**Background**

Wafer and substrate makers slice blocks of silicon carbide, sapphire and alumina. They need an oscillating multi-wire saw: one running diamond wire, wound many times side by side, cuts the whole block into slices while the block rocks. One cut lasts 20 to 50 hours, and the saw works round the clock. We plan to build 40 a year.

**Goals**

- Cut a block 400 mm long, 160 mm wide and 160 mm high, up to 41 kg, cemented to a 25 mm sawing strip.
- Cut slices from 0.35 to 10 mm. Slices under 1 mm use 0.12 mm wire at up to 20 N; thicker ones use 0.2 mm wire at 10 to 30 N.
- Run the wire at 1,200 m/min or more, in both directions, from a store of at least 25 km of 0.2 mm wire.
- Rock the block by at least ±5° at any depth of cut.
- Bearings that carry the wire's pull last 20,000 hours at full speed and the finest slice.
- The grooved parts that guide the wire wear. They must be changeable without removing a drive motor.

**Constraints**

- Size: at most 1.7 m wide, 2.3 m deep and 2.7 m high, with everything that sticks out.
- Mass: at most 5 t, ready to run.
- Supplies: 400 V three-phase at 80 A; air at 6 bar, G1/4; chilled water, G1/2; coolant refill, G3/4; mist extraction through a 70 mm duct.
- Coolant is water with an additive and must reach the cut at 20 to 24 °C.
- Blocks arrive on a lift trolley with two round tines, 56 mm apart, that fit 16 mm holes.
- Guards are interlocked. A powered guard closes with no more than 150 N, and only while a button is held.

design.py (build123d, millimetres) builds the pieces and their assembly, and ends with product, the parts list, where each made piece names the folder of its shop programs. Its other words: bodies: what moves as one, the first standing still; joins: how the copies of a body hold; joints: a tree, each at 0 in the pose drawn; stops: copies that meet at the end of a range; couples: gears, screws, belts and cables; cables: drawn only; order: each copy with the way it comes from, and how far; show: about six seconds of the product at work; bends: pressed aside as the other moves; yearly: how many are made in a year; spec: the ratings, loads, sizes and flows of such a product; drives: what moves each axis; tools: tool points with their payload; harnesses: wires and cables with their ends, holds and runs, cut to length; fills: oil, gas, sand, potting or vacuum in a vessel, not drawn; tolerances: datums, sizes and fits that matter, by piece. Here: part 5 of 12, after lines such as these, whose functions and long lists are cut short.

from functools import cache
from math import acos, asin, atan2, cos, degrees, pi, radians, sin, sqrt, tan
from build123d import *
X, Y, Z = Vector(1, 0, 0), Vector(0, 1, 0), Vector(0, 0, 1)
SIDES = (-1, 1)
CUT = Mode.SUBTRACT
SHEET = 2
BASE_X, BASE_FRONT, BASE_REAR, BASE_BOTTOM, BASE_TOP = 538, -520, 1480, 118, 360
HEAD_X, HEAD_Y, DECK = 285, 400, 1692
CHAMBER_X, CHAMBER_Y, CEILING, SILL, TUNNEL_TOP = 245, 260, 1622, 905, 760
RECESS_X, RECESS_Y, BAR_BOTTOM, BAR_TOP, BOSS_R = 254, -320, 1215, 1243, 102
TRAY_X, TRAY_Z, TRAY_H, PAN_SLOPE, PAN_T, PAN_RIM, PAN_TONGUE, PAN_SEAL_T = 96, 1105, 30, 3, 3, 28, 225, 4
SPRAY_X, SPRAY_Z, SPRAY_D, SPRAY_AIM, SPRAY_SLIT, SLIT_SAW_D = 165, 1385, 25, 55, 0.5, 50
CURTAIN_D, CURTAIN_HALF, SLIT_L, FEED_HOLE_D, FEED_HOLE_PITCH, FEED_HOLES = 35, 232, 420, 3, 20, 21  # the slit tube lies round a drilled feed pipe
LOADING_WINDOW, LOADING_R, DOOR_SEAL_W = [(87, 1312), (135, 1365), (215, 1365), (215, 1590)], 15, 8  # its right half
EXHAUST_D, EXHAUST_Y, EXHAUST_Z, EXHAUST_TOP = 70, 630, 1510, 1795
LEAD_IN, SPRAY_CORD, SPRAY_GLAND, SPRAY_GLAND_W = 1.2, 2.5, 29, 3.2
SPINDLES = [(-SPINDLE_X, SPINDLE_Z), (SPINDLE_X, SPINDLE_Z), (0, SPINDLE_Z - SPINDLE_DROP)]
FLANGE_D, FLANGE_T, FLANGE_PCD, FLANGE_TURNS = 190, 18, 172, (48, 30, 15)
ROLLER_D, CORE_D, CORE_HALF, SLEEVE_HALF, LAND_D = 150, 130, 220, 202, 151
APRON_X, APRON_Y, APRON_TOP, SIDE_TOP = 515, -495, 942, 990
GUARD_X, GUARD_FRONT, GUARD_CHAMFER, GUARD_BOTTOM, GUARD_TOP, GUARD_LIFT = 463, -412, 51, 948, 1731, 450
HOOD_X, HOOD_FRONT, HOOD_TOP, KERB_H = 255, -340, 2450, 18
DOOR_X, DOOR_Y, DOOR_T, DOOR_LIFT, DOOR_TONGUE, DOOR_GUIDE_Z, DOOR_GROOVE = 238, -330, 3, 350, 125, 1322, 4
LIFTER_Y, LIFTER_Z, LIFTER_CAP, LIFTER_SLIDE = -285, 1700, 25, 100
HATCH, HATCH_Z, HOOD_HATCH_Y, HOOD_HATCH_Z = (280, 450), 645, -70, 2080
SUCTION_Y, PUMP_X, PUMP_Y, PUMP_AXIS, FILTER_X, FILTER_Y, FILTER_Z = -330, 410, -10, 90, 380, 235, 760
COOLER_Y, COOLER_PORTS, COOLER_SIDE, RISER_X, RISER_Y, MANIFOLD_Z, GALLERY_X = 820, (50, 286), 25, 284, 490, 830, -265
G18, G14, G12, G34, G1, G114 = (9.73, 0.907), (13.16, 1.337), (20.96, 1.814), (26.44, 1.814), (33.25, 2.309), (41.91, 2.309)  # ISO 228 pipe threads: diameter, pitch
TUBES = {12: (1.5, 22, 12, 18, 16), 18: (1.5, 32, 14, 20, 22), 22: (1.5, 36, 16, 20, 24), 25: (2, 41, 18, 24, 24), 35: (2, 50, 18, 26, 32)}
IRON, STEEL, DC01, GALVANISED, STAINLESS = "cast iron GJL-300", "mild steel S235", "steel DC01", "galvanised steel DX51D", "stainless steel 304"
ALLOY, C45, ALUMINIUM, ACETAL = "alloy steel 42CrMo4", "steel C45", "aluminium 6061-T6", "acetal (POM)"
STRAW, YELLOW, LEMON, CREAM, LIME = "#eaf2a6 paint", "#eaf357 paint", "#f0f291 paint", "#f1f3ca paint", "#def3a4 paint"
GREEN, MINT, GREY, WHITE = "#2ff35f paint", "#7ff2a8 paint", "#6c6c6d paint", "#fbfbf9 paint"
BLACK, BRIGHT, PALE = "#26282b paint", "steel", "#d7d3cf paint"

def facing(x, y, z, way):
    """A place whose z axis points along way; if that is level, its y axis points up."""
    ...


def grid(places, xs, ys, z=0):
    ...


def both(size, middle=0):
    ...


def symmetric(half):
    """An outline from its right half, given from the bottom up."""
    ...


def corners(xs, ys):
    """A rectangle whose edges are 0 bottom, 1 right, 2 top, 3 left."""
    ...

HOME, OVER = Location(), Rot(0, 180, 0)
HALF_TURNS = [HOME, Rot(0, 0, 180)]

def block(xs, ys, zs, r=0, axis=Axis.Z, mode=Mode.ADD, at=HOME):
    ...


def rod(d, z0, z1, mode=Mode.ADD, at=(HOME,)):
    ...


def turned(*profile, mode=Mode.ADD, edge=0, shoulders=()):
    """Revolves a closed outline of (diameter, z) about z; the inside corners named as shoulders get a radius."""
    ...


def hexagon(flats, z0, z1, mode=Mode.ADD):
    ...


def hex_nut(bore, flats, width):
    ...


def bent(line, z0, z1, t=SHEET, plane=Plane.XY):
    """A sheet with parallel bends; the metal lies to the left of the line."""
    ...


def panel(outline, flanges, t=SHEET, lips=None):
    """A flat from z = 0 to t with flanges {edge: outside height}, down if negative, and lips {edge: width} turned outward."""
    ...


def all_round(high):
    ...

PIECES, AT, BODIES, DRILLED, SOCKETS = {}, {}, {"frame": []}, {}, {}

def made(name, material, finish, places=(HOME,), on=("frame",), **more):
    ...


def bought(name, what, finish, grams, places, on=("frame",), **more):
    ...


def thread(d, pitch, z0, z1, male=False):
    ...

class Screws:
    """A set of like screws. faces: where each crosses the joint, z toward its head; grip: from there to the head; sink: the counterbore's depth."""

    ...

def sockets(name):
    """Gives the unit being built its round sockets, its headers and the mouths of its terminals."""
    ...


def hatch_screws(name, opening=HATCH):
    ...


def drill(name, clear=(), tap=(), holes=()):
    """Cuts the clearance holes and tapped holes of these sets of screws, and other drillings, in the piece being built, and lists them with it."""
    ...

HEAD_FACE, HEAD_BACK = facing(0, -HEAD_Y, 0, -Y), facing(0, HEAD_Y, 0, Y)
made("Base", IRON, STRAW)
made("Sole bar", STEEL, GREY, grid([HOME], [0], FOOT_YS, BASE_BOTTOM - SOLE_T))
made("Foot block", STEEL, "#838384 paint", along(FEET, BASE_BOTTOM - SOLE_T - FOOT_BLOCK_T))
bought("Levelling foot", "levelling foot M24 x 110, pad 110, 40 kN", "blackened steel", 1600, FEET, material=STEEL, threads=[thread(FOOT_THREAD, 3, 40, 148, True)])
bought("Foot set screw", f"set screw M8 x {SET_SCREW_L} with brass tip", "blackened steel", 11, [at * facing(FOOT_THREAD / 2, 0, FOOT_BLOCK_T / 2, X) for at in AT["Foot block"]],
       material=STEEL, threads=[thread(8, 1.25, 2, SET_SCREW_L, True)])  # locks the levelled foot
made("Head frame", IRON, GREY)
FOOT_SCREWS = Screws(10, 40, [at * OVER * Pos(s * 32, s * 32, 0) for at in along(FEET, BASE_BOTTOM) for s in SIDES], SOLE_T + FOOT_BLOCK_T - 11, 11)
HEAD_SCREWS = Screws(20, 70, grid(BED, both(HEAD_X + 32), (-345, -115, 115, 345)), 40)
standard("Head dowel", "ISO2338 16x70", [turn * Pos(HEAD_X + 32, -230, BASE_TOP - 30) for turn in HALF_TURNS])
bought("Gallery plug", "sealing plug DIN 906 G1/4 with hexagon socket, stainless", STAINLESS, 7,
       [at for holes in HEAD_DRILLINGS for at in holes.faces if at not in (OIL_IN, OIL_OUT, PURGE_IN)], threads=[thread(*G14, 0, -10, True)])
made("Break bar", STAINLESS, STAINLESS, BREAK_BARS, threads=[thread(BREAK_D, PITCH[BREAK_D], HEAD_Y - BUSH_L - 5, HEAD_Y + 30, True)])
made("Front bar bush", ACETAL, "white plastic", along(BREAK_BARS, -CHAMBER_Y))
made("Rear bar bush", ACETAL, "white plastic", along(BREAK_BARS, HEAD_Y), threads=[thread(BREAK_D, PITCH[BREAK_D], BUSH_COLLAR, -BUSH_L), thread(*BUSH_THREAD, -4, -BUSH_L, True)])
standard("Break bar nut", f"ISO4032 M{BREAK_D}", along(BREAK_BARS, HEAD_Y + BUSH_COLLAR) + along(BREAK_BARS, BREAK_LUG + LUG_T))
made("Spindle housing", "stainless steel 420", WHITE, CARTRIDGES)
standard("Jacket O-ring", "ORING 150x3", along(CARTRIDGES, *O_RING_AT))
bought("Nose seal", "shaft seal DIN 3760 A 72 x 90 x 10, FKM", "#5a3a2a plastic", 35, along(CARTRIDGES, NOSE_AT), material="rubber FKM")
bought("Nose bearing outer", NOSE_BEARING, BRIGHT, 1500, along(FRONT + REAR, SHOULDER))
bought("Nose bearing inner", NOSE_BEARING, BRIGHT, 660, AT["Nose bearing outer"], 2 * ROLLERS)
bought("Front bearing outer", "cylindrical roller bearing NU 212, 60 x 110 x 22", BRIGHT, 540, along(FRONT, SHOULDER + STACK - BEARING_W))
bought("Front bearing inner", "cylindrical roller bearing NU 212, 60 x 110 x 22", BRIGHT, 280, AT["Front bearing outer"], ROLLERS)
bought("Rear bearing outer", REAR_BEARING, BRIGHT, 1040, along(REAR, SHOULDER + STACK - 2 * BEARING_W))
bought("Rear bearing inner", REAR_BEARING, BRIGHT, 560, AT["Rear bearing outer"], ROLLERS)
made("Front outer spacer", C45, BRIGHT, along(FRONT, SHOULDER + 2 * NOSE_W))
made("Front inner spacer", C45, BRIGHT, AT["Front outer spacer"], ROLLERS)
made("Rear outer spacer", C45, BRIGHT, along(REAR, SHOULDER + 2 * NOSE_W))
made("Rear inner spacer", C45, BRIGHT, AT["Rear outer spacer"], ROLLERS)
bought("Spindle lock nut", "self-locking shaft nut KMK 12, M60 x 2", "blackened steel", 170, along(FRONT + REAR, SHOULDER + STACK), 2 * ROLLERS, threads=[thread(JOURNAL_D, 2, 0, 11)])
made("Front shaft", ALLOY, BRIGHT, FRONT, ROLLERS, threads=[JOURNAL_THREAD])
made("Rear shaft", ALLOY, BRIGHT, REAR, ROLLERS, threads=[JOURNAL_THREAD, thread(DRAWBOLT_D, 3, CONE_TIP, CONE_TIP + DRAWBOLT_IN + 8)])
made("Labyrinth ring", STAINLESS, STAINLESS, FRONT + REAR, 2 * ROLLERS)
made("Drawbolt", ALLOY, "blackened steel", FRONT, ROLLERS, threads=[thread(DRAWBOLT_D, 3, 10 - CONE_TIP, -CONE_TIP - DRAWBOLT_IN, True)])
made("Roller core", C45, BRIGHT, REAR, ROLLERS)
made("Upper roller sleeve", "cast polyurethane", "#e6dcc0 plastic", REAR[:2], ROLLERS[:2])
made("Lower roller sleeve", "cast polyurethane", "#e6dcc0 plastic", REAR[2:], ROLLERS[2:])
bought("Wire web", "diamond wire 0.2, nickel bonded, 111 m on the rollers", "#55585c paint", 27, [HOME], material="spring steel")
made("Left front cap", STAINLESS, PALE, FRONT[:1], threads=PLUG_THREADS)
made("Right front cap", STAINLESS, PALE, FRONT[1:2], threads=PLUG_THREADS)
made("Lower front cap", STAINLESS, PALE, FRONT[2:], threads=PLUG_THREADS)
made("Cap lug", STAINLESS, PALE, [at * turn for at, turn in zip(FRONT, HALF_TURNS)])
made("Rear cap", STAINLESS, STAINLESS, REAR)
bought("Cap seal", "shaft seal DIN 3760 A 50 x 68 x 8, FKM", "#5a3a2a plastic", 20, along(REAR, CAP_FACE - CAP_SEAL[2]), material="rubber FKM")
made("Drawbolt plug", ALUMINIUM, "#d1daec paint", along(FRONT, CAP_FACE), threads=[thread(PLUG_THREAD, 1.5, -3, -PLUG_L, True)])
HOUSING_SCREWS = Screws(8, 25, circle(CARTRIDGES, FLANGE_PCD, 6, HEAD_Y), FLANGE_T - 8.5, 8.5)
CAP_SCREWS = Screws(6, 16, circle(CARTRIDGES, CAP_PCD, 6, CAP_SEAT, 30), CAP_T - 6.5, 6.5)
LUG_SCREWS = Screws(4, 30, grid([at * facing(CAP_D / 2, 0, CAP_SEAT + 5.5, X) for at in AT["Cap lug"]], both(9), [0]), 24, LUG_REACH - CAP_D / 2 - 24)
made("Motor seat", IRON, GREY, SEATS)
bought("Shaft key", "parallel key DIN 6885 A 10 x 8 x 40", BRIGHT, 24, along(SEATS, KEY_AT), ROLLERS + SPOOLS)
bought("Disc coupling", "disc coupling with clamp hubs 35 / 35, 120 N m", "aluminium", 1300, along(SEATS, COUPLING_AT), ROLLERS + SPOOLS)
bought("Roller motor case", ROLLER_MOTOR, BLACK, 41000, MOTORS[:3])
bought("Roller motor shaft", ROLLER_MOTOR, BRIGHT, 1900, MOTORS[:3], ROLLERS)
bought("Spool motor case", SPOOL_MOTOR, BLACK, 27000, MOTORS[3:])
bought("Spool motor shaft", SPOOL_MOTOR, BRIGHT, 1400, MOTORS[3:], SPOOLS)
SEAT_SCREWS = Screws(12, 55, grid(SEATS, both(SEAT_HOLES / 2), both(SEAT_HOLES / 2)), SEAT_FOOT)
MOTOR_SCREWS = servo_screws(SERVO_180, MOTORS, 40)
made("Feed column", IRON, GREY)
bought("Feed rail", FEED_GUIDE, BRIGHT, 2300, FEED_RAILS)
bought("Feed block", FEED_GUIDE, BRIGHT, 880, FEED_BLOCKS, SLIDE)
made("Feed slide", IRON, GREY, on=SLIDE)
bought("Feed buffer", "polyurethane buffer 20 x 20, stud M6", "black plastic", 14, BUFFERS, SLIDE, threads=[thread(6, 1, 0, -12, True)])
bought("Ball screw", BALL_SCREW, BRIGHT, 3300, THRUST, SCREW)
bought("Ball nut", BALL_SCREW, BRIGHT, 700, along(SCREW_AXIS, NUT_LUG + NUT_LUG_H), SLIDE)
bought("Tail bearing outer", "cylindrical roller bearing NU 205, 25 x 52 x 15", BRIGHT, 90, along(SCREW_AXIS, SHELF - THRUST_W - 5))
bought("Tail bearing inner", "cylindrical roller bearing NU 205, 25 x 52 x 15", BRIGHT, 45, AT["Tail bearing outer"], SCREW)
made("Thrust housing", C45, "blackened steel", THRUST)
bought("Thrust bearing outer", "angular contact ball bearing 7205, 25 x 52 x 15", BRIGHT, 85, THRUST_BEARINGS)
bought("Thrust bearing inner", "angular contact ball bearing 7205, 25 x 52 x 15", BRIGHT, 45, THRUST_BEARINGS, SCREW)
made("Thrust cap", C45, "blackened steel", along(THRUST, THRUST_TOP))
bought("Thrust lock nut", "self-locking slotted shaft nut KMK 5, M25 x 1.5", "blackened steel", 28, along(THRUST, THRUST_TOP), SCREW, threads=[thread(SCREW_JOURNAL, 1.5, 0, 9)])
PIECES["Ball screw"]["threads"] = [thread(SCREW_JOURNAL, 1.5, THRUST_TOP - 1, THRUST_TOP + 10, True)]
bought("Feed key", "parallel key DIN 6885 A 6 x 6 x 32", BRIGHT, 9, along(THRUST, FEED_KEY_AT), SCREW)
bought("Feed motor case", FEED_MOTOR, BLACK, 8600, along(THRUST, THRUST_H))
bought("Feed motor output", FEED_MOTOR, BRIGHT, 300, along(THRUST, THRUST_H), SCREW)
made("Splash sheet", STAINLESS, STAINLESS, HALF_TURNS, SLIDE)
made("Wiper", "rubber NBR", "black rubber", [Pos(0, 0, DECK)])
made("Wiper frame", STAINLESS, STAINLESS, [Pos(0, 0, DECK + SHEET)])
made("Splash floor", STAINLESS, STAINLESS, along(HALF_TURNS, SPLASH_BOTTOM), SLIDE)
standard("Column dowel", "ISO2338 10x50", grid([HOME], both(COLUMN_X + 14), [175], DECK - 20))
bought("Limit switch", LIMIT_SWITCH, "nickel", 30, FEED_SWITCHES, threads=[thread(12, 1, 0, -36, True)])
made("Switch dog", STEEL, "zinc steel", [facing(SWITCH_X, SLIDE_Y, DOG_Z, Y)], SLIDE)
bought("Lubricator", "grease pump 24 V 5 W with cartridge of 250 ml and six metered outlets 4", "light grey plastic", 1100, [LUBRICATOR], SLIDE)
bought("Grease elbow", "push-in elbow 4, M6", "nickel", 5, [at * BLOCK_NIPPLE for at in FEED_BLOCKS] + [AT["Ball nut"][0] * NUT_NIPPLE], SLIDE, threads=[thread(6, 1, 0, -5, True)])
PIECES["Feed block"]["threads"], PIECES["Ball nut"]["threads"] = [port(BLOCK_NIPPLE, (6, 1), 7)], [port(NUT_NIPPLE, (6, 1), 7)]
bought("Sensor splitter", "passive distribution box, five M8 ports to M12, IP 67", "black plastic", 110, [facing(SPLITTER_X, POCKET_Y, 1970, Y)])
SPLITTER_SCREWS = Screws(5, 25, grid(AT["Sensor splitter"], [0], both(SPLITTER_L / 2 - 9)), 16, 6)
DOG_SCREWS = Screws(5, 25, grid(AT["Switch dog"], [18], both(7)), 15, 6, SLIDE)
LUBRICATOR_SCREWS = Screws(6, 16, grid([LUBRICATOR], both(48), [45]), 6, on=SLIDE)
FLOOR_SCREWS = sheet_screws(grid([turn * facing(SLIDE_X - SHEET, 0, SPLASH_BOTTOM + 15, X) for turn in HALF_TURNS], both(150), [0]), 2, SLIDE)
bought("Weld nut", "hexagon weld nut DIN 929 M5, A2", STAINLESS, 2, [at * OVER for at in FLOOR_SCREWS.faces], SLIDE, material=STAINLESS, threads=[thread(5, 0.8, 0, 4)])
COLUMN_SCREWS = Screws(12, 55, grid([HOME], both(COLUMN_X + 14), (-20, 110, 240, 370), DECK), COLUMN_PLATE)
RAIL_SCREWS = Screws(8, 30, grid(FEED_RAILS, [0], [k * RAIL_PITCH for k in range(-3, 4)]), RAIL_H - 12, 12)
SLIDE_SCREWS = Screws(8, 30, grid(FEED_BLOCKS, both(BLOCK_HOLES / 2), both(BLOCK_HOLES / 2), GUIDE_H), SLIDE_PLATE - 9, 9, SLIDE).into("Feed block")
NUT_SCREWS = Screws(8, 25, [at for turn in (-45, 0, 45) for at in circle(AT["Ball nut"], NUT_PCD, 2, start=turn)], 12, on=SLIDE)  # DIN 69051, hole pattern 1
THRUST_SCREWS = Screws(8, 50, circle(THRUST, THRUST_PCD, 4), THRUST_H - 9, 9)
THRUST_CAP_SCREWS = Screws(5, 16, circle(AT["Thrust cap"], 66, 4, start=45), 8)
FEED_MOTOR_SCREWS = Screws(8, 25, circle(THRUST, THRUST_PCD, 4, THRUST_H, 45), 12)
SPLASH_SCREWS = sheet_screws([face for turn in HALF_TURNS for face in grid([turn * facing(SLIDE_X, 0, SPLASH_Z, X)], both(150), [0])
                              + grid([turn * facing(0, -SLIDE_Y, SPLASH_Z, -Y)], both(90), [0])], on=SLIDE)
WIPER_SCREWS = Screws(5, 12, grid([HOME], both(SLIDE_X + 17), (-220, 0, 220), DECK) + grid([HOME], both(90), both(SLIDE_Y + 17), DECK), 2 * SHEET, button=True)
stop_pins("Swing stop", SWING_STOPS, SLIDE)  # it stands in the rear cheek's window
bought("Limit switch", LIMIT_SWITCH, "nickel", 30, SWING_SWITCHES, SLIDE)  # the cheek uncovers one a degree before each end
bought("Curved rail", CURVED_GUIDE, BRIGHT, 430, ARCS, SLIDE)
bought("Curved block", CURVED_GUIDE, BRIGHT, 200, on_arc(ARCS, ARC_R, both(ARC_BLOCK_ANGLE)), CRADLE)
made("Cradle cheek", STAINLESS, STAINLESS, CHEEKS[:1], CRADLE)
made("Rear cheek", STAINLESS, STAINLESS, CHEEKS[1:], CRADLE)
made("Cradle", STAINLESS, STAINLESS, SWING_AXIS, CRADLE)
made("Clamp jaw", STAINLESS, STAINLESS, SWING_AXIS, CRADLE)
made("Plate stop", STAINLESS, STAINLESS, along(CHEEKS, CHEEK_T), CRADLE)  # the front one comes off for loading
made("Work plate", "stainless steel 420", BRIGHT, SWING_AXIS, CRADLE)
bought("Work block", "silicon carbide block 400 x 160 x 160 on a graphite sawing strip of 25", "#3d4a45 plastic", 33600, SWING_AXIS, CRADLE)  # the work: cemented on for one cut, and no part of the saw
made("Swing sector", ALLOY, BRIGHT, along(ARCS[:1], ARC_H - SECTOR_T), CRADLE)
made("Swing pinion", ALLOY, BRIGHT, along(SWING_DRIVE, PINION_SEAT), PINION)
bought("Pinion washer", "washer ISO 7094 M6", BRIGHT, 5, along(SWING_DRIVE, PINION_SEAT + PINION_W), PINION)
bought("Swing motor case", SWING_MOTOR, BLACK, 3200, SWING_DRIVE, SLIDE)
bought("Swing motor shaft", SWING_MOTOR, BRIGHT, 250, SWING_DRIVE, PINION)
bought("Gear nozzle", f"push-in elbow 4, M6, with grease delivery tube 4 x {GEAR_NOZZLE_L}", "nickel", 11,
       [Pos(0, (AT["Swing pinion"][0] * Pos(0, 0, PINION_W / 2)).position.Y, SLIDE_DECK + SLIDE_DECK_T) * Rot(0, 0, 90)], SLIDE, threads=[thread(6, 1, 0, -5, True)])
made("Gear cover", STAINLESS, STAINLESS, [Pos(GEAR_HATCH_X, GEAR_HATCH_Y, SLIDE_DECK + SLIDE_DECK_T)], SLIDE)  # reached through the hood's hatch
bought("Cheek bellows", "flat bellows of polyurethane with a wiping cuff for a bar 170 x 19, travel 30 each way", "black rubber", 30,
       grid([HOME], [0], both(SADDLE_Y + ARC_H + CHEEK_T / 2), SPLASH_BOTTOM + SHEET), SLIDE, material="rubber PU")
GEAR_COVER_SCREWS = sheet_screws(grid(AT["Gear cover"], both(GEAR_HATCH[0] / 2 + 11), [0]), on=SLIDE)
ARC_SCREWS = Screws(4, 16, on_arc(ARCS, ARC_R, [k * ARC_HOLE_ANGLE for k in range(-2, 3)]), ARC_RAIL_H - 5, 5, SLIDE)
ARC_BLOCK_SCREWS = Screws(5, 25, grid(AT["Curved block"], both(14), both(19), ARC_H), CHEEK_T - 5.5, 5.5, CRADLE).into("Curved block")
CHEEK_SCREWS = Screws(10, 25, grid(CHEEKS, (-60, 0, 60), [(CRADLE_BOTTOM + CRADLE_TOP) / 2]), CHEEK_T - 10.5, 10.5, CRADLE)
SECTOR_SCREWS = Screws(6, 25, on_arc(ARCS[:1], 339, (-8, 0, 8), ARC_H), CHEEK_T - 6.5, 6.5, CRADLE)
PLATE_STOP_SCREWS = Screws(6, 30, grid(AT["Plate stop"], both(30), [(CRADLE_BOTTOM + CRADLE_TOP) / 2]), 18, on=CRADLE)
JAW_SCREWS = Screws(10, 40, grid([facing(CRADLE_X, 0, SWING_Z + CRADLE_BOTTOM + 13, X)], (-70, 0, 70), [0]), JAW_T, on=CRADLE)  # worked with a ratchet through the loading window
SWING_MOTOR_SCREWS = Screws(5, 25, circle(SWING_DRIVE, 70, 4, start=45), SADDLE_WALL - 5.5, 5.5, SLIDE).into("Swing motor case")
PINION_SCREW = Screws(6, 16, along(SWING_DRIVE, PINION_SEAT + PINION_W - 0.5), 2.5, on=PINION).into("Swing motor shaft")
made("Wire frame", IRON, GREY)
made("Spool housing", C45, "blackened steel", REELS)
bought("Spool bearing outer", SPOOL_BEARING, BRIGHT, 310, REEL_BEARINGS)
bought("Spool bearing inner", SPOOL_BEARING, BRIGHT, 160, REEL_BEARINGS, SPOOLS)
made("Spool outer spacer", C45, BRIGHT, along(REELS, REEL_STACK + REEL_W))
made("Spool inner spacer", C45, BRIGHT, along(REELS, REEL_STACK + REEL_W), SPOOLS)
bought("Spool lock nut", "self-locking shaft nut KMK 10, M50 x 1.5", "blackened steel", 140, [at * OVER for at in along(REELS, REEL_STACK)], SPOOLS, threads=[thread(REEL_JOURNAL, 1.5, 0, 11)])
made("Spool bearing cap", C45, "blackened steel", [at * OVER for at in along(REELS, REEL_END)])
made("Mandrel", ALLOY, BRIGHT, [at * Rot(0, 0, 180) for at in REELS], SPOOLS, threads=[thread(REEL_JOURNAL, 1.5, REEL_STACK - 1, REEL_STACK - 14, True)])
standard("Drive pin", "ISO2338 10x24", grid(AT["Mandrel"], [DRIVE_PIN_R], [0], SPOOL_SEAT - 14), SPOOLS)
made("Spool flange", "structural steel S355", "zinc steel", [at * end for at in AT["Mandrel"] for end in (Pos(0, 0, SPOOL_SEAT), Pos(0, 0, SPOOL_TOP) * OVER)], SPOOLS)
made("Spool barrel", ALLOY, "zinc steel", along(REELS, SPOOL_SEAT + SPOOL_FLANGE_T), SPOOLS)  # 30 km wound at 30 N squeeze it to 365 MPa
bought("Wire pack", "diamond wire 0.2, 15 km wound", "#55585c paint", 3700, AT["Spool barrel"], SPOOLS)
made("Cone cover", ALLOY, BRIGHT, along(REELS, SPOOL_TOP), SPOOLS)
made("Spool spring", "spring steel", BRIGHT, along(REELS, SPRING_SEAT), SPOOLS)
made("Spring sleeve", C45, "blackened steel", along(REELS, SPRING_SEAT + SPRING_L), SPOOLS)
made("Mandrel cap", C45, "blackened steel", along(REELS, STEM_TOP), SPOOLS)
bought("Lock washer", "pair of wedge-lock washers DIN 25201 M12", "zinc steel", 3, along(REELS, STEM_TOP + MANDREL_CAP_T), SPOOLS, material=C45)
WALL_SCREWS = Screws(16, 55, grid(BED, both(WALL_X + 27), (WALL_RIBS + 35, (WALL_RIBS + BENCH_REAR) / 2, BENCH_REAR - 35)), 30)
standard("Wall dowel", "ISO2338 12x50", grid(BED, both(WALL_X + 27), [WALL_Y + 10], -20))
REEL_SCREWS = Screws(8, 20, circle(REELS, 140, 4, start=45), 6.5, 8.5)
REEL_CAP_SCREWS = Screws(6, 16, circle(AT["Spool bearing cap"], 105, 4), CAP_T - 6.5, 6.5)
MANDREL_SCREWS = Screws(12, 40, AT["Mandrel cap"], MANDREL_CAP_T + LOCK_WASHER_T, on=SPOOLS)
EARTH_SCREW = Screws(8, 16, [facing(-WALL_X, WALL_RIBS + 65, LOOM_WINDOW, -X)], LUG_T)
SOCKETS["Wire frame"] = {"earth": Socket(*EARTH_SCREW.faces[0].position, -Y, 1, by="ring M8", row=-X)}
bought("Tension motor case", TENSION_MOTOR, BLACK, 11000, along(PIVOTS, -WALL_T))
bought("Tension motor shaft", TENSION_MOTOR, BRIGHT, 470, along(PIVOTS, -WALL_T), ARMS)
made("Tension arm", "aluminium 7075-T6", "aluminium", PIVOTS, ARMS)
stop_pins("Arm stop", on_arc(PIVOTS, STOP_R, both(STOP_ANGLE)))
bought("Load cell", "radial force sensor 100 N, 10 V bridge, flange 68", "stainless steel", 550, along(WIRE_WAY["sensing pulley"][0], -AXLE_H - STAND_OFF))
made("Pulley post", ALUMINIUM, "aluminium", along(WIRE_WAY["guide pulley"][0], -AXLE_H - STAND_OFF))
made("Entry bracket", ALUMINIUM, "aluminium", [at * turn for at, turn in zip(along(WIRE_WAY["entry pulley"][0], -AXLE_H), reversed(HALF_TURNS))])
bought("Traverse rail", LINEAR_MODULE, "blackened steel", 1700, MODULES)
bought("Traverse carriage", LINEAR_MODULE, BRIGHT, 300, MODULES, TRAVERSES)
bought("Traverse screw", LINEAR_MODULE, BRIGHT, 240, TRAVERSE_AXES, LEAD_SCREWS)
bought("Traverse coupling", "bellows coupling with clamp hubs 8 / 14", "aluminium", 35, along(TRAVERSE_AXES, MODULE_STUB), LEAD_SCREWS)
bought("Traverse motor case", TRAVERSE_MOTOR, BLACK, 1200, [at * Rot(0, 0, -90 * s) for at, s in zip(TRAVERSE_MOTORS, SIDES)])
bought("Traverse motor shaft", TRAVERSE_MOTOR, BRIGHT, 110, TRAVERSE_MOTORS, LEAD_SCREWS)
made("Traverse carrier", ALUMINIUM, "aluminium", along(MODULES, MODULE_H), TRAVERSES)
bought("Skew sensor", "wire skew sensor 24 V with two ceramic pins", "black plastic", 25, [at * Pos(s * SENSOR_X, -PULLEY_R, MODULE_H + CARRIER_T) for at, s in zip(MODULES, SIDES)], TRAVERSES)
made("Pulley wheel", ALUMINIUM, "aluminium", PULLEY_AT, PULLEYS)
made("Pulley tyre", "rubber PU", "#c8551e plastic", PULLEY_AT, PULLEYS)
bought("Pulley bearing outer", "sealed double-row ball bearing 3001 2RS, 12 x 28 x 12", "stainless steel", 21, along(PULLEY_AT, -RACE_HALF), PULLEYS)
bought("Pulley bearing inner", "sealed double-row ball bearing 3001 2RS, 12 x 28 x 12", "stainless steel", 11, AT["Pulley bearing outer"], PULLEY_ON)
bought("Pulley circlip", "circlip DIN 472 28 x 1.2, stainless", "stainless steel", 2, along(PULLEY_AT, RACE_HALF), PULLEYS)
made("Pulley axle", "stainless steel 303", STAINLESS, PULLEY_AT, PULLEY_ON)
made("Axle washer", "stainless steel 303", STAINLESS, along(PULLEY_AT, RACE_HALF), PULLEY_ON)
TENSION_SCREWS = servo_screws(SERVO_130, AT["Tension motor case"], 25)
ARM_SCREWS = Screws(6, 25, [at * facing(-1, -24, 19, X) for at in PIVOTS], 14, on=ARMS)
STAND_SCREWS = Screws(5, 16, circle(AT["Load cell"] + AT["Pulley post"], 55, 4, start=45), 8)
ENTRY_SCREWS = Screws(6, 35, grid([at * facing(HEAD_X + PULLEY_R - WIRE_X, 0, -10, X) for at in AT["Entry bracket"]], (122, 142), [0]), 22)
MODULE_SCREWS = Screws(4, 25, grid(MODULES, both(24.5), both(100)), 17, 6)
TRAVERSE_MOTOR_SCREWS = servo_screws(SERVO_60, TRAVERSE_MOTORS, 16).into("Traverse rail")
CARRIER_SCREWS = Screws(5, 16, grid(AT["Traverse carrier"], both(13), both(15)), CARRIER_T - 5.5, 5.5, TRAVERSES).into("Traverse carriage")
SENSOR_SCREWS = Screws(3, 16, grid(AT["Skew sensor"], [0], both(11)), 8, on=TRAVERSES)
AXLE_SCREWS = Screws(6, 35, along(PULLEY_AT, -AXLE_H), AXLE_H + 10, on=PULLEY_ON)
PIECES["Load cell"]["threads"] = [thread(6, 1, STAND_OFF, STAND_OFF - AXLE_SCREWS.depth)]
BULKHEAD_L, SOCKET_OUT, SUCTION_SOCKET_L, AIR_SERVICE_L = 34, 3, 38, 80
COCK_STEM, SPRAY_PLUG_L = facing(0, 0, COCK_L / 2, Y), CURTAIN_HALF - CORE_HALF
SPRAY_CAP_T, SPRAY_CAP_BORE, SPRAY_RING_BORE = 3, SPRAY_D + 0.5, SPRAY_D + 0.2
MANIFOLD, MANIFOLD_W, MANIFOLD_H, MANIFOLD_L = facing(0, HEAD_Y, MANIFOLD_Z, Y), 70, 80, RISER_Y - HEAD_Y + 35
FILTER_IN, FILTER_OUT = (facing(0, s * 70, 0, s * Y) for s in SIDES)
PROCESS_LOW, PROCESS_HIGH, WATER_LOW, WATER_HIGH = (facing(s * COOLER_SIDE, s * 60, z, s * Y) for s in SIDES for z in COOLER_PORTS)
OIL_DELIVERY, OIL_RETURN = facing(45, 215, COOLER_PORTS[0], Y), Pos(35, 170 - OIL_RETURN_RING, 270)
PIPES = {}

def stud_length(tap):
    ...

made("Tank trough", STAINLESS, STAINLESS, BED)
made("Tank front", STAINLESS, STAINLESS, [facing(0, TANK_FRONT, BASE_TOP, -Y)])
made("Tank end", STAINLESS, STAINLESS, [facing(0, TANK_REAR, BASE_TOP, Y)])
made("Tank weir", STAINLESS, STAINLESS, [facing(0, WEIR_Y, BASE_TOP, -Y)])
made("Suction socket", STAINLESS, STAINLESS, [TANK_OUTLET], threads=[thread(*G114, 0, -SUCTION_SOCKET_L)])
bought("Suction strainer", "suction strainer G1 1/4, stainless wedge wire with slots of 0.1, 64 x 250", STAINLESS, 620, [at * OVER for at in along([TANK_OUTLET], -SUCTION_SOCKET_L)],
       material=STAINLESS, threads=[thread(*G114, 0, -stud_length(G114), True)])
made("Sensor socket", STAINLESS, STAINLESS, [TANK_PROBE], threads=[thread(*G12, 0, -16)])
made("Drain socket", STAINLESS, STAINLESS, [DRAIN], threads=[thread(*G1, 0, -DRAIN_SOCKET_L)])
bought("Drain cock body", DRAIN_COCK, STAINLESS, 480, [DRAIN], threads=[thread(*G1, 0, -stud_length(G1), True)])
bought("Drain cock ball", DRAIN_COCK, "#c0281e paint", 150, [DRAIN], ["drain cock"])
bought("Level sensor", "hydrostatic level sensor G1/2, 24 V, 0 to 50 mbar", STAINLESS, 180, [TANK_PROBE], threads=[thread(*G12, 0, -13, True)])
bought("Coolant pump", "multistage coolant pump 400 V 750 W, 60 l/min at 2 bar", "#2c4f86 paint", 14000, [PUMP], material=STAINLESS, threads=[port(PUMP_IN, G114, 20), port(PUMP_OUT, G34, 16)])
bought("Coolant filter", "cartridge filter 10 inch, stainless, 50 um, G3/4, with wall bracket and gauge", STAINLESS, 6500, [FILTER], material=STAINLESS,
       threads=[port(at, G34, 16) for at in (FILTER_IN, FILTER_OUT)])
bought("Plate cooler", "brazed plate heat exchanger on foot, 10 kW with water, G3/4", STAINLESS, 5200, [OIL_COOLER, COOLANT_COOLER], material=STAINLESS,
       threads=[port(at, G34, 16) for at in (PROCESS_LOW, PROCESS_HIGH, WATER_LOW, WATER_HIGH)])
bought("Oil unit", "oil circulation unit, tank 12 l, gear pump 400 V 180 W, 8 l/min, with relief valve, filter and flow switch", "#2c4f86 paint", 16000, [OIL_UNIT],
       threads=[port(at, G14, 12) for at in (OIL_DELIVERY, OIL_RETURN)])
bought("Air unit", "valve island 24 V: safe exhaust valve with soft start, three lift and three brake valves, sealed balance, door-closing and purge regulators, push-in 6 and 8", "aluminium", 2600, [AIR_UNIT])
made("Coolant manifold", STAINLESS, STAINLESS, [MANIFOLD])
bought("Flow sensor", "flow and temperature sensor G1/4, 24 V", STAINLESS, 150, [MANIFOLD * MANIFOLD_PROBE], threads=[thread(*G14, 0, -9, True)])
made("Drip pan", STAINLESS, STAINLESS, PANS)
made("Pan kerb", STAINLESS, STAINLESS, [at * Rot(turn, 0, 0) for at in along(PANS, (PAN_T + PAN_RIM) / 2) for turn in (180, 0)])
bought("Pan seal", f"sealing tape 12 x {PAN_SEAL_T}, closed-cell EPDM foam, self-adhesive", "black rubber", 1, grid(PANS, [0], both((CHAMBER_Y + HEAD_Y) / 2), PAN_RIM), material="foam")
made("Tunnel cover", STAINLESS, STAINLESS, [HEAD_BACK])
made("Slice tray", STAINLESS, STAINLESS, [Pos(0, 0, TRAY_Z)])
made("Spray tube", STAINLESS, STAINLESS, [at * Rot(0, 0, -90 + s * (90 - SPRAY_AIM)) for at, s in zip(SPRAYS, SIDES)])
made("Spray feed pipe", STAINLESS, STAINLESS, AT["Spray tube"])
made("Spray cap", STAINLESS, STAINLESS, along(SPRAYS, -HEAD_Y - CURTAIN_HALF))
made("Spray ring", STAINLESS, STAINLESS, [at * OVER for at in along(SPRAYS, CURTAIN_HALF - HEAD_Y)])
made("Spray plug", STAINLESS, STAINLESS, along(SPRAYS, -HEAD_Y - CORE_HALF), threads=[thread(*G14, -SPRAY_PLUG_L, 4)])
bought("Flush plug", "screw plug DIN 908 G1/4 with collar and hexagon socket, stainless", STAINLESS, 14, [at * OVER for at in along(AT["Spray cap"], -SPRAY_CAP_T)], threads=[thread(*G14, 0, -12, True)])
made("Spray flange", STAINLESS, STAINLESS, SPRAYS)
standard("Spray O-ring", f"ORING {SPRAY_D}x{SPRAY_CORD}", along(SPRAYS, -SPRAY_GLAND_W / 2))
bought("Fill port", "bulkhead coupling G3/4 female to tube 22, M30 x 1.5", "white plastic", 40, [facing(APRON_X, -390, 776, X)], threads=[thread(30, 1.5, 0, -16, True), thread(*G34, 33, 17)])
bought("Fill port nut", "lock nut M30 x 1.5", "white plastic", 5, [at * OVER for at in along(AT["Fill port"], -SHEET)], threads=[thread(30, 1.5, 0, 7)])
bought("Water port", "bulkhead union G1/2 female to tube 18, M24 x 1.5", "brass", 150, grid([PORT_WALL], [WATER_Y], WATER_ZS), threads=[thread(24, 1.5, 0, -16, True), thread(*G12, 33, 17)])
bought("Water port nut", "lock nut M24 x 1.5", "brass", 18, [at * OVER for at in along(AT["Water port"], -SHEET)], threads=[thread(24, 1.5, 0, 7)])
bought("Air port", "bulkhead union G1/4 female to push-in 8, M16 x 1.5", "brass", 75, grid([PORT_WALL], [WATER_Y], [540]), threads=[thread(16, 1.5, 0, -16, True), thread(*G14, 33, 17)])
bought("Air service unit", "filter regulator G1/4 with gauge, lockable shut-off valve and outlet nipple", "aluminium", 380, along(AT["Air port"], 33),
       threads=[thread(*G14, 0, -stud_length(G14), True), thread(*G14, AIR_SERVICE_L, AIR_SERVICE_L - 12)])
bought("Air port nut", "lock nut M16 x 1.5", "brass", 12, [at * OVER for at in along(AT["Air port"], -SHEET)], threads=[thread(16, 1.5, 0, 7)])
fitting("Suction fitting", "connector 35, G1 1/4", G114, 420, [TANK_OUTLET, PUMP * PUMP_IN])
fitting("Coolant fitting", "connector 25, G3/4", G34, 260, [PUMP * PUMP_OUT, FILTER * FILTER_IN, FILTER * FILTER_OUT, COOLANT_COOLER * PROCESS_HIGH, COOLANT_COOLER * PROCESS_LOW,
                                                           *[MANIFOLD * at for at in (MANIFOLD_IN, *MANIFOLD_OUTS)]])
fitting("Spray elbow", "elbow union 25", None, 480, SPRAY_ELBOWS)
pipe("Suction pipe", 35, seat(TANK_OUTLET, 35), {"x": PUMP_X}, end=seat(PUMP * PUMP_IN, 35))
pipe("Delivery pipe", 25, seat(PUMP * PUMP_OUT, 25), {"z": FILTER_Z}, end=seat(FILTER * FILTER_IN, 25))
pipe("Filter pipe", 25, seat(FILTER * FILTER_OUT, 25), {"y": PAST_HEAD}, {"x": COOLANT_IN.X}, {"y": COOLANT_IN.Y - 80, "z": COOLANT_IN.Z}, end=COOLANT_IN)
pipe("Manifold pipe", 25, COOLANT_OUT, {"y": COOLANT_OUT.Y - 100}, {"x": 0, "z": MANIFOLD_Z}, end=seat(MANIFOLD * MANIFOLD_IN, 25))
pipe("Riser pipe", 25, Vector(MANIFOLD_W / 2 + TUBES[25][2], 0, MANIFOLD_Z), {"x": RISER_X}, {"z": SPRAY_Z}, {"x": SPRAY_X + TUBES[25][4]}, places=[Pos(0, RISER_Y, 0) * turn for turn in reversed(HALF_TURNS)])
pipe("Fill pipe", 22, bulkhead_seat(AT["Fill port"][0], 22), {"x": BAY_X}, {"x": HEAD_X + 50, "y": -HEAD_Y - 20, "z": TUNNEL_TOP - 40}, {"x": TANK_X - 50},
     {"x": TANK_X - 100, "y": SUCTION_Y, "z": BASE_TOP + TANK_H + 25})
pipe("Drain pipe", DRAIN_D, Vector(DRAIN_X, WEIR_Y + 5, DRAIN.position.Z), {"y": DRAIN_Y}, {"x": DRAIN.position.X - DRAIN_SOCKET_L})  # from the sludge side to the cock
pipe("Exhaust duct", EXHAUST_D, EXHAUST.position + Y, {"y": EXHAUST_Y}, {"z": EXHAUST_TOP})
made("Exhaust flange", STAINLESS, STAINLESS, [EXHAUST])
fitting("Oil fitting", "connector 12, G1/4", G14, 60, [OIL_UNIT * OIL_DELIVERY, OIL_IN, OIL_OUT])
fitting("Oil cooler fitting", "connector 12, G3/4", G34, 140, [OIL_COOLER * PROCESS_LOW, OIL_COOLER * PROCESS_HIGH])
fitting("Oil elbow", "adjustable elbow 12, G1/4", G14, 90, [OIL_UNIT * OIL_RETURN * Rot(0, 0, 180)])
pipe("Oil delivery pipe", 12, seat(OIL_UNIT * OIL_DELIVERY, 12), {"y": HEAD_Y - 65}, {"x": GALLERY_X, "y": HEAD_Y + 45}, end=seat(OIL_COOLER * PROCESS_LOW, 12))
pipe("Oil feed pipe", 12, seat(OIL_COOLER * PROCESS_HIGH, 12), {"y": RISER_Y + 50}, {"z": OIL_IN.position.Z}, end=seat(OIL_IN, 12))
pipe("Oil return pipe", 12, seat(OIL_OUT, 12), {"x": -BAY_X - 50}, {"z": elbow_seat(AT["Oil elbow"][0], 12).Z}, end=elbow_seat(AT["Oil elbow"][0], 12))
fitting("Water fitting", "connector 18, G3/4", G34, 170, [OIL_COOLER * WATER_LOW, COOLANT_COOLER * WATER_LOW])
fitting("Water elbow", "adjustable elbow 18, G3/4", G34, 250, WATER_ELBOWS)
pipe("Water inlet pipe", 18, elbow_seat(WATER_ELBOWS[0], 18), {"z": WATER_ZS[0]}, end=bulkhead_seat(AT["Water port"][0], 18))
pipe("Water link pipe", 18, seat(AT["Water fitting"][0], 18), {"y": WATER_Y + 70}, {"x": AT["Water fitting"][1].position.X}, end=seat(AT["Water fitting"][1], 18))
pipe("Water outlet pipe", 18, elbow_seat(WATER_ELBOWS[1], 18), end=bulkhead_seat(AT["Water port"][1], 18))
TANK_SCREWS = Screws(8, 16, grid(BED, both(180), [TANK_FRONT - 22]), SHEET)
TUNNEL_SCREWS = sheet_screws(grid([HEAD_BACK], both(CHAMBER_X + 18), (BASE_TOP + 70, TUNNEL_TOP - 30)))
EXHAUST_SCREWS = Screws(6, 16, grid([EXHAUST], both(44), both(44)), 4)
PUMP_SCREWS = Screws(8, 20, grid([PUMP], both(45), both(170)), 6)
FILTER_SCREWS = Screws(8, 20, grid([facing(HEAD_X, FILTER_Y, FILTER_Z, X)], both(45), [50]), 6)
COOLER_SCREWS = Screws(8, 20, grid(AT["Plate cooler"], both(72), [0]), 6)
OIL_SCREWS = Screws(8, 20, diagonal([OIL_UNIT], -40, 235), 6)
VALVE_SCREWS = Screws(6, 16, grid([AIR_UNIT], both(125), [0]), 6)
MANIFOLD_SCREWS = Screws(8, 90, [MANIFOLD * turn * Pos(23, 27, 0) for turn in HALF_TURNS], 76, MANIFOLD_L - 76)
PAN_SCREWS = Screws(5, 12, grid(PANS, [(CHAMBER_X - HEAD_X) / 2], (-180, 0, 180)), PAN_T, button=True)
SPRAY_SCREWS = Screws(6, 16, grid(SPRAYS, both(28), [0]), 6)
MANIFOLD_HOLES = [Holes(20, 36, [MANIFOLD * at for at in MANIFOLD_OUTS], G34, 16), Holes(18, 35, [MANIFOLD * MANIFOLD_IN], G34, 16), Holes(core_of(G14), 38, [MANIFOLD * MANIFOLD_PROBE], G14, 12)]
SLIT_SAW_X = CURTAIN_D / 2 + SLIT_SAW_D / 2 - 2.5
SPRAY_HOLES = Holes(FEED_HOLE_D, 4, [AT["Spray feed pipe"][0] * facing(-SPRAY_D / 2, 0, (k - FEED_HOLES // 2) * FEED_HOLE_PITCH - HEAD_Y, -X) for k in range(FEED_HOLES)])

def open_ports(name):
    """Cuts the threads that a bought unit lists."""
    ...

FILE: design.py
@cache
def make_coolant_filter():
    wall = HEAD_X - FILTER_X
    with BuildPart() as p:
        turned((0, -300), (80, -300), (108, -285), (108, -50), (126, -50), (126, -28), (112, -28), (112, 28), (0, 28))
        rod(42, -20, 0, at=[FILTER_IN, FILTER_OUT])
        block((wall, 30), both(58), (28, 34))  # bracket
        block((wall, wall + FILTER_SCREWS.grip), both(58), (28, 64))
        rod(14, 34, 50, at=[Pos(15, 0, 0)])
        rod(50, 0, 26, at=[facing(2, 0, 70, X)])  # gauge
        rod(100, -280, 20, CUT)
        rod(20, -25, 0, CUT, [FILTER_IN, FILTER_OUT])
        open_ports("Coolant filter")
        drill("Coolant filter", [FILTER_SCREWS])
    return p.part


@cache
def make_plate_cooler():
    ports = [PROCESS_LOW, PROCESS_HIGH, WATER_LOW, WATER_HIGH]
    with BuildPart() as p:
        block(both(85), both(45), (0, 6), 5)
        block(both(55), both(40), (6, 322), 20, Axis.Y)
        rod(36, -20, 0, at=ports)
        rod(20, -60, 0, CUT, ports)
        for s in SIDES:  # the channels between the plates
            block(both(20, s * COOLER_SIDE), both(34), (COOLER_PORTS[0] - 15, COOLER_PORTS[1] + 15), mode=CUT)
        open_ports("Plate cooler")
        drill("Plate cooler", [COOLER_SCREWS])
    return p.part


@cache
def make_oil_unit():
    with BuildPart() as p:
        block(both(60), both(250), (0, 6), 5)
        block(both(66), both(215), (6, 270), 8)
        rod(112, 270, 450, at=[Pos(0, 110, 0)])  # pump motor
        block(both(36), (150, 200), (330, 410), 4, Axis.Y)
        rod(46, 270, 310, at=[Pos(0, -110, 0)])  # filler
        rod(60, 270, 370, at=[Pos(0, -35, 0)])  # filter
        block(both(12), (-221, -215), (120, 240), 5, Axis.Y)  # sight glass; like filler and filter, it is reached with the apron off
        block(both(15, 45), (170, 207), (270, 310), 3)  # flow switch
        sockets("Oil unit")
        block(both(62), (-205, 195), (10, 252), mode=CUT)
        rod(9, -25, 0, CUT, [OIL_DELIVERY, OIL_RETURN])
        open_ports("Oil unit")
        drill("Oil unit", [OIL_SCREWS])
    return p.part


@cache
def make_coolant_manifold():
    with BuildPart() as p:
        block(both(MANIFOLD_W / 2), both(MANIFOLD_H / 2), (0, MANIFOLD_L))
        drill("Coolant manifold", [MANIFOLD_SCREWS], holes=MANIFOLD_HOLES)
    return p.part


@cache
def tube_end(tube):
    """Neck and nut of a fitting; the tube ends on z = 0."""
    wall, flats, _, socket, _ = TUBES[tube]
    with BuildPart(mode=Mode.PRIVATE) as p:
        rod(tube + 7, -10, 4)
        hexagon(flats, 4, socket)
        rod(tube, 0, socket, CUT)
        Hole(tube / 2 - wall)
    return p.part


def connector(tube, tap):
    wall, flats, seat_at, _, _ = TUBES[tube]
    with BuildPart() as p:
        rod(tap[0], -stud_length(tap), 0)
        hexagon(max(flats, round(tap[0] + 6)), 0, seat_at - 3)
        add(Pos(0, 0, seat_at) * tube_end(tube))
        Hole(min(tube - 2 * wall, tap[0] - 5) / 2)
    return p.part


def elbow(tube, tap=None):
    """The tube comes from +x. With a thread it stands on a port at z = 0; without, a second tube comes from -z."""
    wall, _, _, _, reach = TUBES[tube]
    bore, axis, half = tube - 2 * wall, reach if tap else 0, tube / 2 + 4
    with BuildPart() as p:
        block((-half, reach - 2), both(half), (0 if tap else 2 - reach, axis + half), 3)
        add(facing(reach, 0, axis, X) * tube_end(tube))
        if tap:
            rod(tap[0], -stud_length(tap), 0)
            rod(tap[0] + 6, 0, 4)
        else:
            add(facing(0, 0, -reach, -Z) * tube_end(tube))
        rod(bore - 1, -2 * reach, axis, CUT)
        rod(bore, -bore / 2, reach, CUT, [facing(0, 0, axis, X)])
    return p.part


@cache
def make_suction_fitting():
    return connector(35, G114)


@cache
def make_coolant_fitting():
    return connector(25, G34)


@cache
def make_spray_elbow():
    return elbow(25)


@cache
def make_oil_fitting():
    return connector(12, G14)


@cache
def make_oil_cooler_fitting():
    return connector(12, G34)


@cache
def make_oil_elbow():
    return elbow(12, G14)


@cache
def make_water_fitting():
    return connector(18, G34)


@cache
def make_water_elbow():
    return elbow(18, G34)


def bend_radius(tube):
    return 2 * tube


def tube_wall(tube):
    return TUBES[tube][0] if tube in TUBES else SHEET


def bent_tube(name):
    tube, points = PIPES[name]
    with BuildPart() as p:
        with BuildLine() as centre:
            if len(points) > 2:
                FilletPolyline(*points, radius=bend_radius(tube))
            else:
                Line(*points)
        with BuildSketch(Plane(points[0], z_dir=points[1] - points[0])):
            Circle(tube / 2)
            Circle(tube / 2 - tube_wall(tube), mode=CUT)
        sweep(path=centre.line)
    return p.part


@cache
def make_suction_pipe():
    return bent_tube("Suction pipe")


@cache
def make_delivery_pipe():
    return bent_tube("Delivery pipe")


@cache
def make_filter_pipe():
    return bent_tube("Filter pipe")


@cache
def make_manifold_pipe():
    return bent_tube("Manifold pipe")


@cache
def make_riser_pipe():
    return bent_tube("Riser pipe")


@cache
def make_fill_pipe():
    return bent_tube("Fill pipe")


@cache
def make_drain_pipe():
    return bent_tube("Drain pipe")


@cache
def make_exhaust_duct():
    return bent_tube("Exhaust duct")


@cache
def make_exhaust_flange():
    with BuildPart() as p:
        block(both(55), both(55), (0, EXHAUST_SCREWS.grip), 10)
        Hole(EXHAUST_D / 2 + 0.2)
        drill("Exhaust flange", [EXHAUST_SCREWS])
    return p.part


@cache
def make_tunnel_cover():
    """It keeps the tank's mist from the motors."""
    with BuildPart() as p:
        block(both(CHAMBER_X + 30), (BASE_TOP + 1, TUNNEL_TOP + 10), (0, SHEET), 3)
        drill("Tunnel cover", [TUNNEL_SCREWS])
    return p.part


@cache
def make_oil_delivery_pipe():
    return bent_tube("Oil delivery pipe")


@cache
def make_oil_feed_pipe():
    return bent_tube("Oil feed pipe")


@cache
def make_oil_return_pipe():
    return bent_tube("Oil return pipe")


@cache
def make_water_inlet_pipe():
    return bent_tube("Water inlet pipe")


@cache
def make_water_link_pipe():
    return bent_tube("Water link pipe")


@cache
def make_water_outlet_pipe():
    return bent_tube("Water outlet pipe")


@cache
def make_drip_pan():
    out, long, tongue = GUARD_X + 10 - HEAD_X, 8 - GUARD_FRONT, PAN_TONGUE
    with BuildPart() as p:
        panel([(-55, -tongue), (1, -tongue), (1, -long), (out, -long), (out, long), (1, long), (1, tongue), (-55, tongue)], {2: PAN_RIM, 3: PAN_RIM, 4: PAN_RIM, 7: -20}, PAN_T)
        drill("Drip pan", [PAN_SCREWS])
    return p.part


@cache
def make_pan_kerb():
    """Welded tight along the pan's low edge and its tongue, it leads the coolant over the sill."""
    with BuildPart() as p:
        bent([(PAN_SEAL_T, 8 - GUARD_FRONT - PAN_T), (PAN_SEAL_T, PAN_TONGUE), (-48, PAN_TONGUE)], *both((PAN_RIM - PAN_T) / 2), PAN_T)
        fillet(p.edges().filter_by(Axis.X).group_by(Axis.Y)[-1], PAN_T)
    return p.part


@cache
def make_pan_seal():
    with BuildPart() as p:
        block((0, PAN_SEAL_T), both((HEAD_Y - CHAMBER_Y) / 2), (-12, 0))
    return p.part


@cache
def make_slice_tray():
    """A drawer inside the web, with the lower cover as its front."""
    with BuildPart() as p:
        panel(corners(both(TRAY_X), (-HEAD_Y, CHAMBER_Y - 20)), all_round(TRAY_H))
        with GridLocations(50, 50, 3, 8):
            Hole(4)
    return p.part


@cache
def make_spray_feed_pipe():
    """Its holes face away from the slit and have under half its bore's area, so they feed evenly and the coolant reaches the slit with no speed along the bar."""
    with BuildPart() as p:
        turned(*corners((SPRAY_D - 4, SPRAY_D), (-HEAD_Y - CORE_HALF, RISER_Y - HEAD_Y - TUBES[SPRAY_D][4])))
        drill("Spray feed pipe", holes=[SPRAY_HOLES])
    return p.part


def spray_end(hole, bore):
    """Welded into the slit tube, it slides on the feed pipe."""
    with BuildPart() as p:
        turned((hole, -SPRAY_CAP_T), (CURTAIN_D, -SPRAY_CAP_T), (CURTAIN_D, 0), (CURTAIN_D - 4.1, 0), (CURTAIN_D - 4.1, 6), (hole, 6))
        rod(bore, 0, 6, CUT)
    return p.part


@cache
def make_spray_cap():
    return spray_end(13.5, SPRAY_CAP_BORE)


@cache
def make_spray_ring():
    return spray_end(SPRAY_RING_BORE, SPRAY_RING_BORE)


@cache
def make_spray_tube():
    """Its slit lays an unbroken curtain on the web, 27 l/min at 2.1 m/s, 15 beyond each end of the block. With the flush plug out, it is drawn through the loading window."""
    with BuildPart() as p:
        turned(*corners((CURTAIN_D - 4, CURTAIN_D), both(CURTAIN_HALF, -HEAD_Y)))
        with BuildSketch(Plane.XZ):
            with Locations((SLIT_SAW_X, -HEAD_Y)):
                SlotCenterToCenter(SLIT_L, SLIT_SAW_D, rotation=90)
        extrude(amount=SPRAY_SLIT / 2, both=True, mode=CUT)
    return p.part


@cache
def make_spray_plug():
    """The feed pipe is rodded and flushed through its thread, from the loading window."""
    with BuildPart() as p:
        turned((G14[0], -SPRAY_PLUG_L), (SPRAY_D, -SPRAY_PLUG_L), (SPRAY_D, 0), (SPRAY_D - 4.2, 0), (SPRAY_D - 4.2, 4), (G14[0], 4))
    return p.part


@cache
def make_flush_plug():
    """Its collar clamps the slit tube at its aim."""
    with BuildPart() as p:
        turned((0, -12), (G14[0], -12), (G14[0], 0), (18, 0), (18, 3), (0, 3), edge=0.5)
        hexagon(6, -4, 3, CUT)
    return p.part


@cache
def make_spray_flange():
    with BuildPart() as p:
        block(both(38), both(19), (0, SPRAY_SCREWS.grip), 10)
        Hole(SPRAY_D / 2 + 0.05)
        drill("Spray flange", [SPRAY_SCREWS])
    return p.part


@cache
def make_spray_o_ring():
    with BuildPart() as p:
        Torus((SPRAY_D + SPRAY_CORD) / 2, SPRAY_CORD / 2)
    return p.part


def bulkhead(tap, shank, flats, collar, tube=None):
    with BuildPart() as p:
        rod(shank, -16, 0)
        rod(shank - 2, -BULKHEAD_L, -16)
        rod(collar, 0, 8)
        hexagon(flats, 8, 33)
        rod(tap[0], 17, 33, CUT)
        Hole(0.35 * tap[0] if tube else 3)
        if tube:
            rod(tube, -BULKHEAD_L, TUBES[tube][3] - BULKHEAD_L, CUT)
    return p.part


@cache
def make_fill_port():
    return bulkhead(G34, 30, 36, 45, 22)


@cache
def make_fill_port_nut():
    return hex_nut(30, 41, 7)


@cache
def make_water_port():
    return bulkhead(G12, 24, 27, 34, 18)


@cache
def make_water_port_nut():
    return hex_nut(24, 30, 7)


@cache
def make_air_port():
    return bulkhead(G14, 16, 19, 24)


@cache
def make_air_service_unit():
    regulator, valve, gauge = [facing(0, 0, 28, Y)], [facing(0, 0, 64, Y)], [facing(0, 0, 28, X)]
    with BuildPart() as p:
        rod(G14[0], -stud_length(G14), 0)
        hexagon(17, 0, 8)
        block(both(20), both(20), (8, AIR_SERVICE_L), 4)
        rod(36, -110, 0, at=regulator)  # filter bowl
        rod(30, 0, 62, at=regulator)  # knob
        rod(24, 0, 40, at=valve)
        rod(38, 0, 42, at=gauge)
        Hole(4)
        rod(G14[0], AIR_SERVICE_L - 12, AIR_SERVICE_L, CUT)
    return p.part


@cache
def make_air_port_nut():
    return hex_nut(16, 22, 7)


# ---------------------------------------------------------------- Front of the head: cover, lift door and hood

DOOR = ["front door"]
LIFTER = [facing(0, LIFTER_Y, LIFTER_Z, -Y)]
LIFTER_L, LIFTER_H = DOOR_LIFT + LIFTER_SLIDE + 2 * LIFTER_CAP, LIFTER_Y - DOOR_Y - DOOR_T / 2
HOOD_Y, HOOD_HALF = (HOOD_FRONT + HEAD_Y) / 2, (HEAD_Y - HOOD_FRONT) / 2
RODLESS = "double-acting rodless air cylinder 20 x 350 with both ports in one end cap, a throttle for each direction, and a spring-applied brake in its carriage that is released from the end cap"

made("Lower cover", STAINLESS, GREEN, [HEAD_FACE])
bought("Door seal", "lip seal 8 x 9, EPDM with slip coat, cut to length and bonded", "black rubber", 70, [facing(0, RECESS_Y, 0, -Y)], material="rubber EPDM")
made("Front door", DC01, GREEN, [facing(0, DOOR_Y + DOOR_T / 2, 0, -Y)], DOOR)
made("Door guide", ACETAL, "#6c6c6d plastic", [facing(s * DOOR_X, RECESS_Y, (DOOR_GUIDE_Z + DECK) / 2, -Y) * turn for s, turn in zip(SIDES, reversed(HALF_TURNS))])
made("Lifter post", STEEL, GREY, [facing(0, LIFTER_Y, DECK, Y)])
bought("Door cylinder", RODLESS, "aluminium", 1100, LIFTER)
bought("Door carriage", RODLESS, "aluminium", 380, LIFTER, DOOR)
made("Left hood half", DC01, YELLOW, [facing(-HOOD_X, HOOD_Y, DECK, X)])
made("Right hood half", DC01, YELLOW, [facing(HOOD_X, HOOD_Y, DECK, -X)])
made("Hood hatch", "PC", "clear", [facing(HOOD_X, HOOD_HATCH_Y, HOOD_HATCH_Z, X)])  # the grease cartridge is seen through it, and changed behind it
made("Hood top", DC01, YELLOW, [Pos(0, HOOD_Y, HOOD_TOP - SHEET)])
bought("Hood nut", "hexagon weld nut DIN 929 M10", BRIGHT, 9, [AT["Hood top"][0] * OVER], material=STEEL, threads=[thread(10, 1.5, 0, 8)])  # for a lifting eye
made("Hood clamp bar", ALUMINIUM, WHITE, grid([HOME], both(HEAD_X - 12.5), [HOOD_Y], DECK + SHEET))
COVER_SCREWS = Screws(5, 16, grid([HEAD_FACE], both(125), [TRAY_Z]), DOOR_T, button=True)
PIECES["Button screw M5x16"]["finish"] = GREEN
HOOD_HATCH_SCREWS = hatch_screws("Hood hatch")
DOOR_GUIDE_SCREWS = Screws(4, 25, grid(AT["Door guide"], [10.5], (-160, 0, 160)), 15, 5)
LIFTER_POST_SCREWS = Screws(6, 16, grid([HOME], both(24), [LIFTER_Y + 22], DECK), 5)
LIFTER_SCREWS = Screws(5, 30, grid(LIFTER, both(10), (LIFTER_CAP / 2, LIFTER_L - LIFTER_CAP / 2)), 25, 14)
DOOR_SCREWS = Screws(4, 10, grid(LIFTER, both(10), both(30, LIFTER_CAP + LIFTER_SLIDE / 2), LIFTER_H), DOOR_T, on=DOOR, button=True).into("Door carriage")
HOOD_SCREWS = Screws(6, 25, grid(AT["Hood clamp bar"], [0], (-320, 0, 320), -SHEET), SHEET + KERB_H - 6.5, 6.5)


@cache
def make_lower_cover():
    with BuildPart() as p:
        with BuildSketch():
            Polygon(*symmetric([(175, APRON_TOP + 1), (240, 1008), (240, BAR_BOTTOM)]), align=None)
            with Locations(*SPINDLES[:2]):
                Circle(BOSS_R, mode=CUT)
            with Locations(SPINDLES[2]):
                Circle(FLANGE_D / 2 + 0.5, mode=CUT)
        extrude(amount=DOOR_T)
        drill("Lower cover", [COVER_SCREWS])
    return p.part


@cache
def make_front_door():
    edge, top = DOOR_X + 3.5, LIFTER_Z + LIFTER_CAP + LIFTER_SLIDE
    with BuildPart() as p:
        with BuildSketch():
            Polygon(*symmetric([(edge, BAR_TOP + 1), (edge, LIFTER_Z), (DOOR_TONGUE / 2, LIFTER_Z), (DOOR_TONGUE / 2, top)]), align=None)
            with Locations(*SPINDLES[:2]):
                Circle(BOSS_R + 1, mode=CUT)
        extrude(amount=DOOR_T)
        drill("Front door", [DOOR_SCREWS])
    return p.part


@cache
def make_door_seal():
    """Its lip wipes the door all round the loading window, and sheds the spray back over the sill."""
    with BuildPart() as p:
        for wide, high in ((DOOR_SEAL_W, 3), (1, RECESS_Y - DOOR_Y - DOOR_T / 2 + 0.5)):
            with BuildSketch():
                with BuildSketch(mode=Mode.PRIVATE) as window:
                    Polygon(*symmetric(LOADING_WINDOW), align=None)
                    fillet(window.vertices(), LOADING_R)
                offset(window.sketch, wide)
                add(window.sketch, mode=CUT)
            extrude(amount=high)
    return p.part
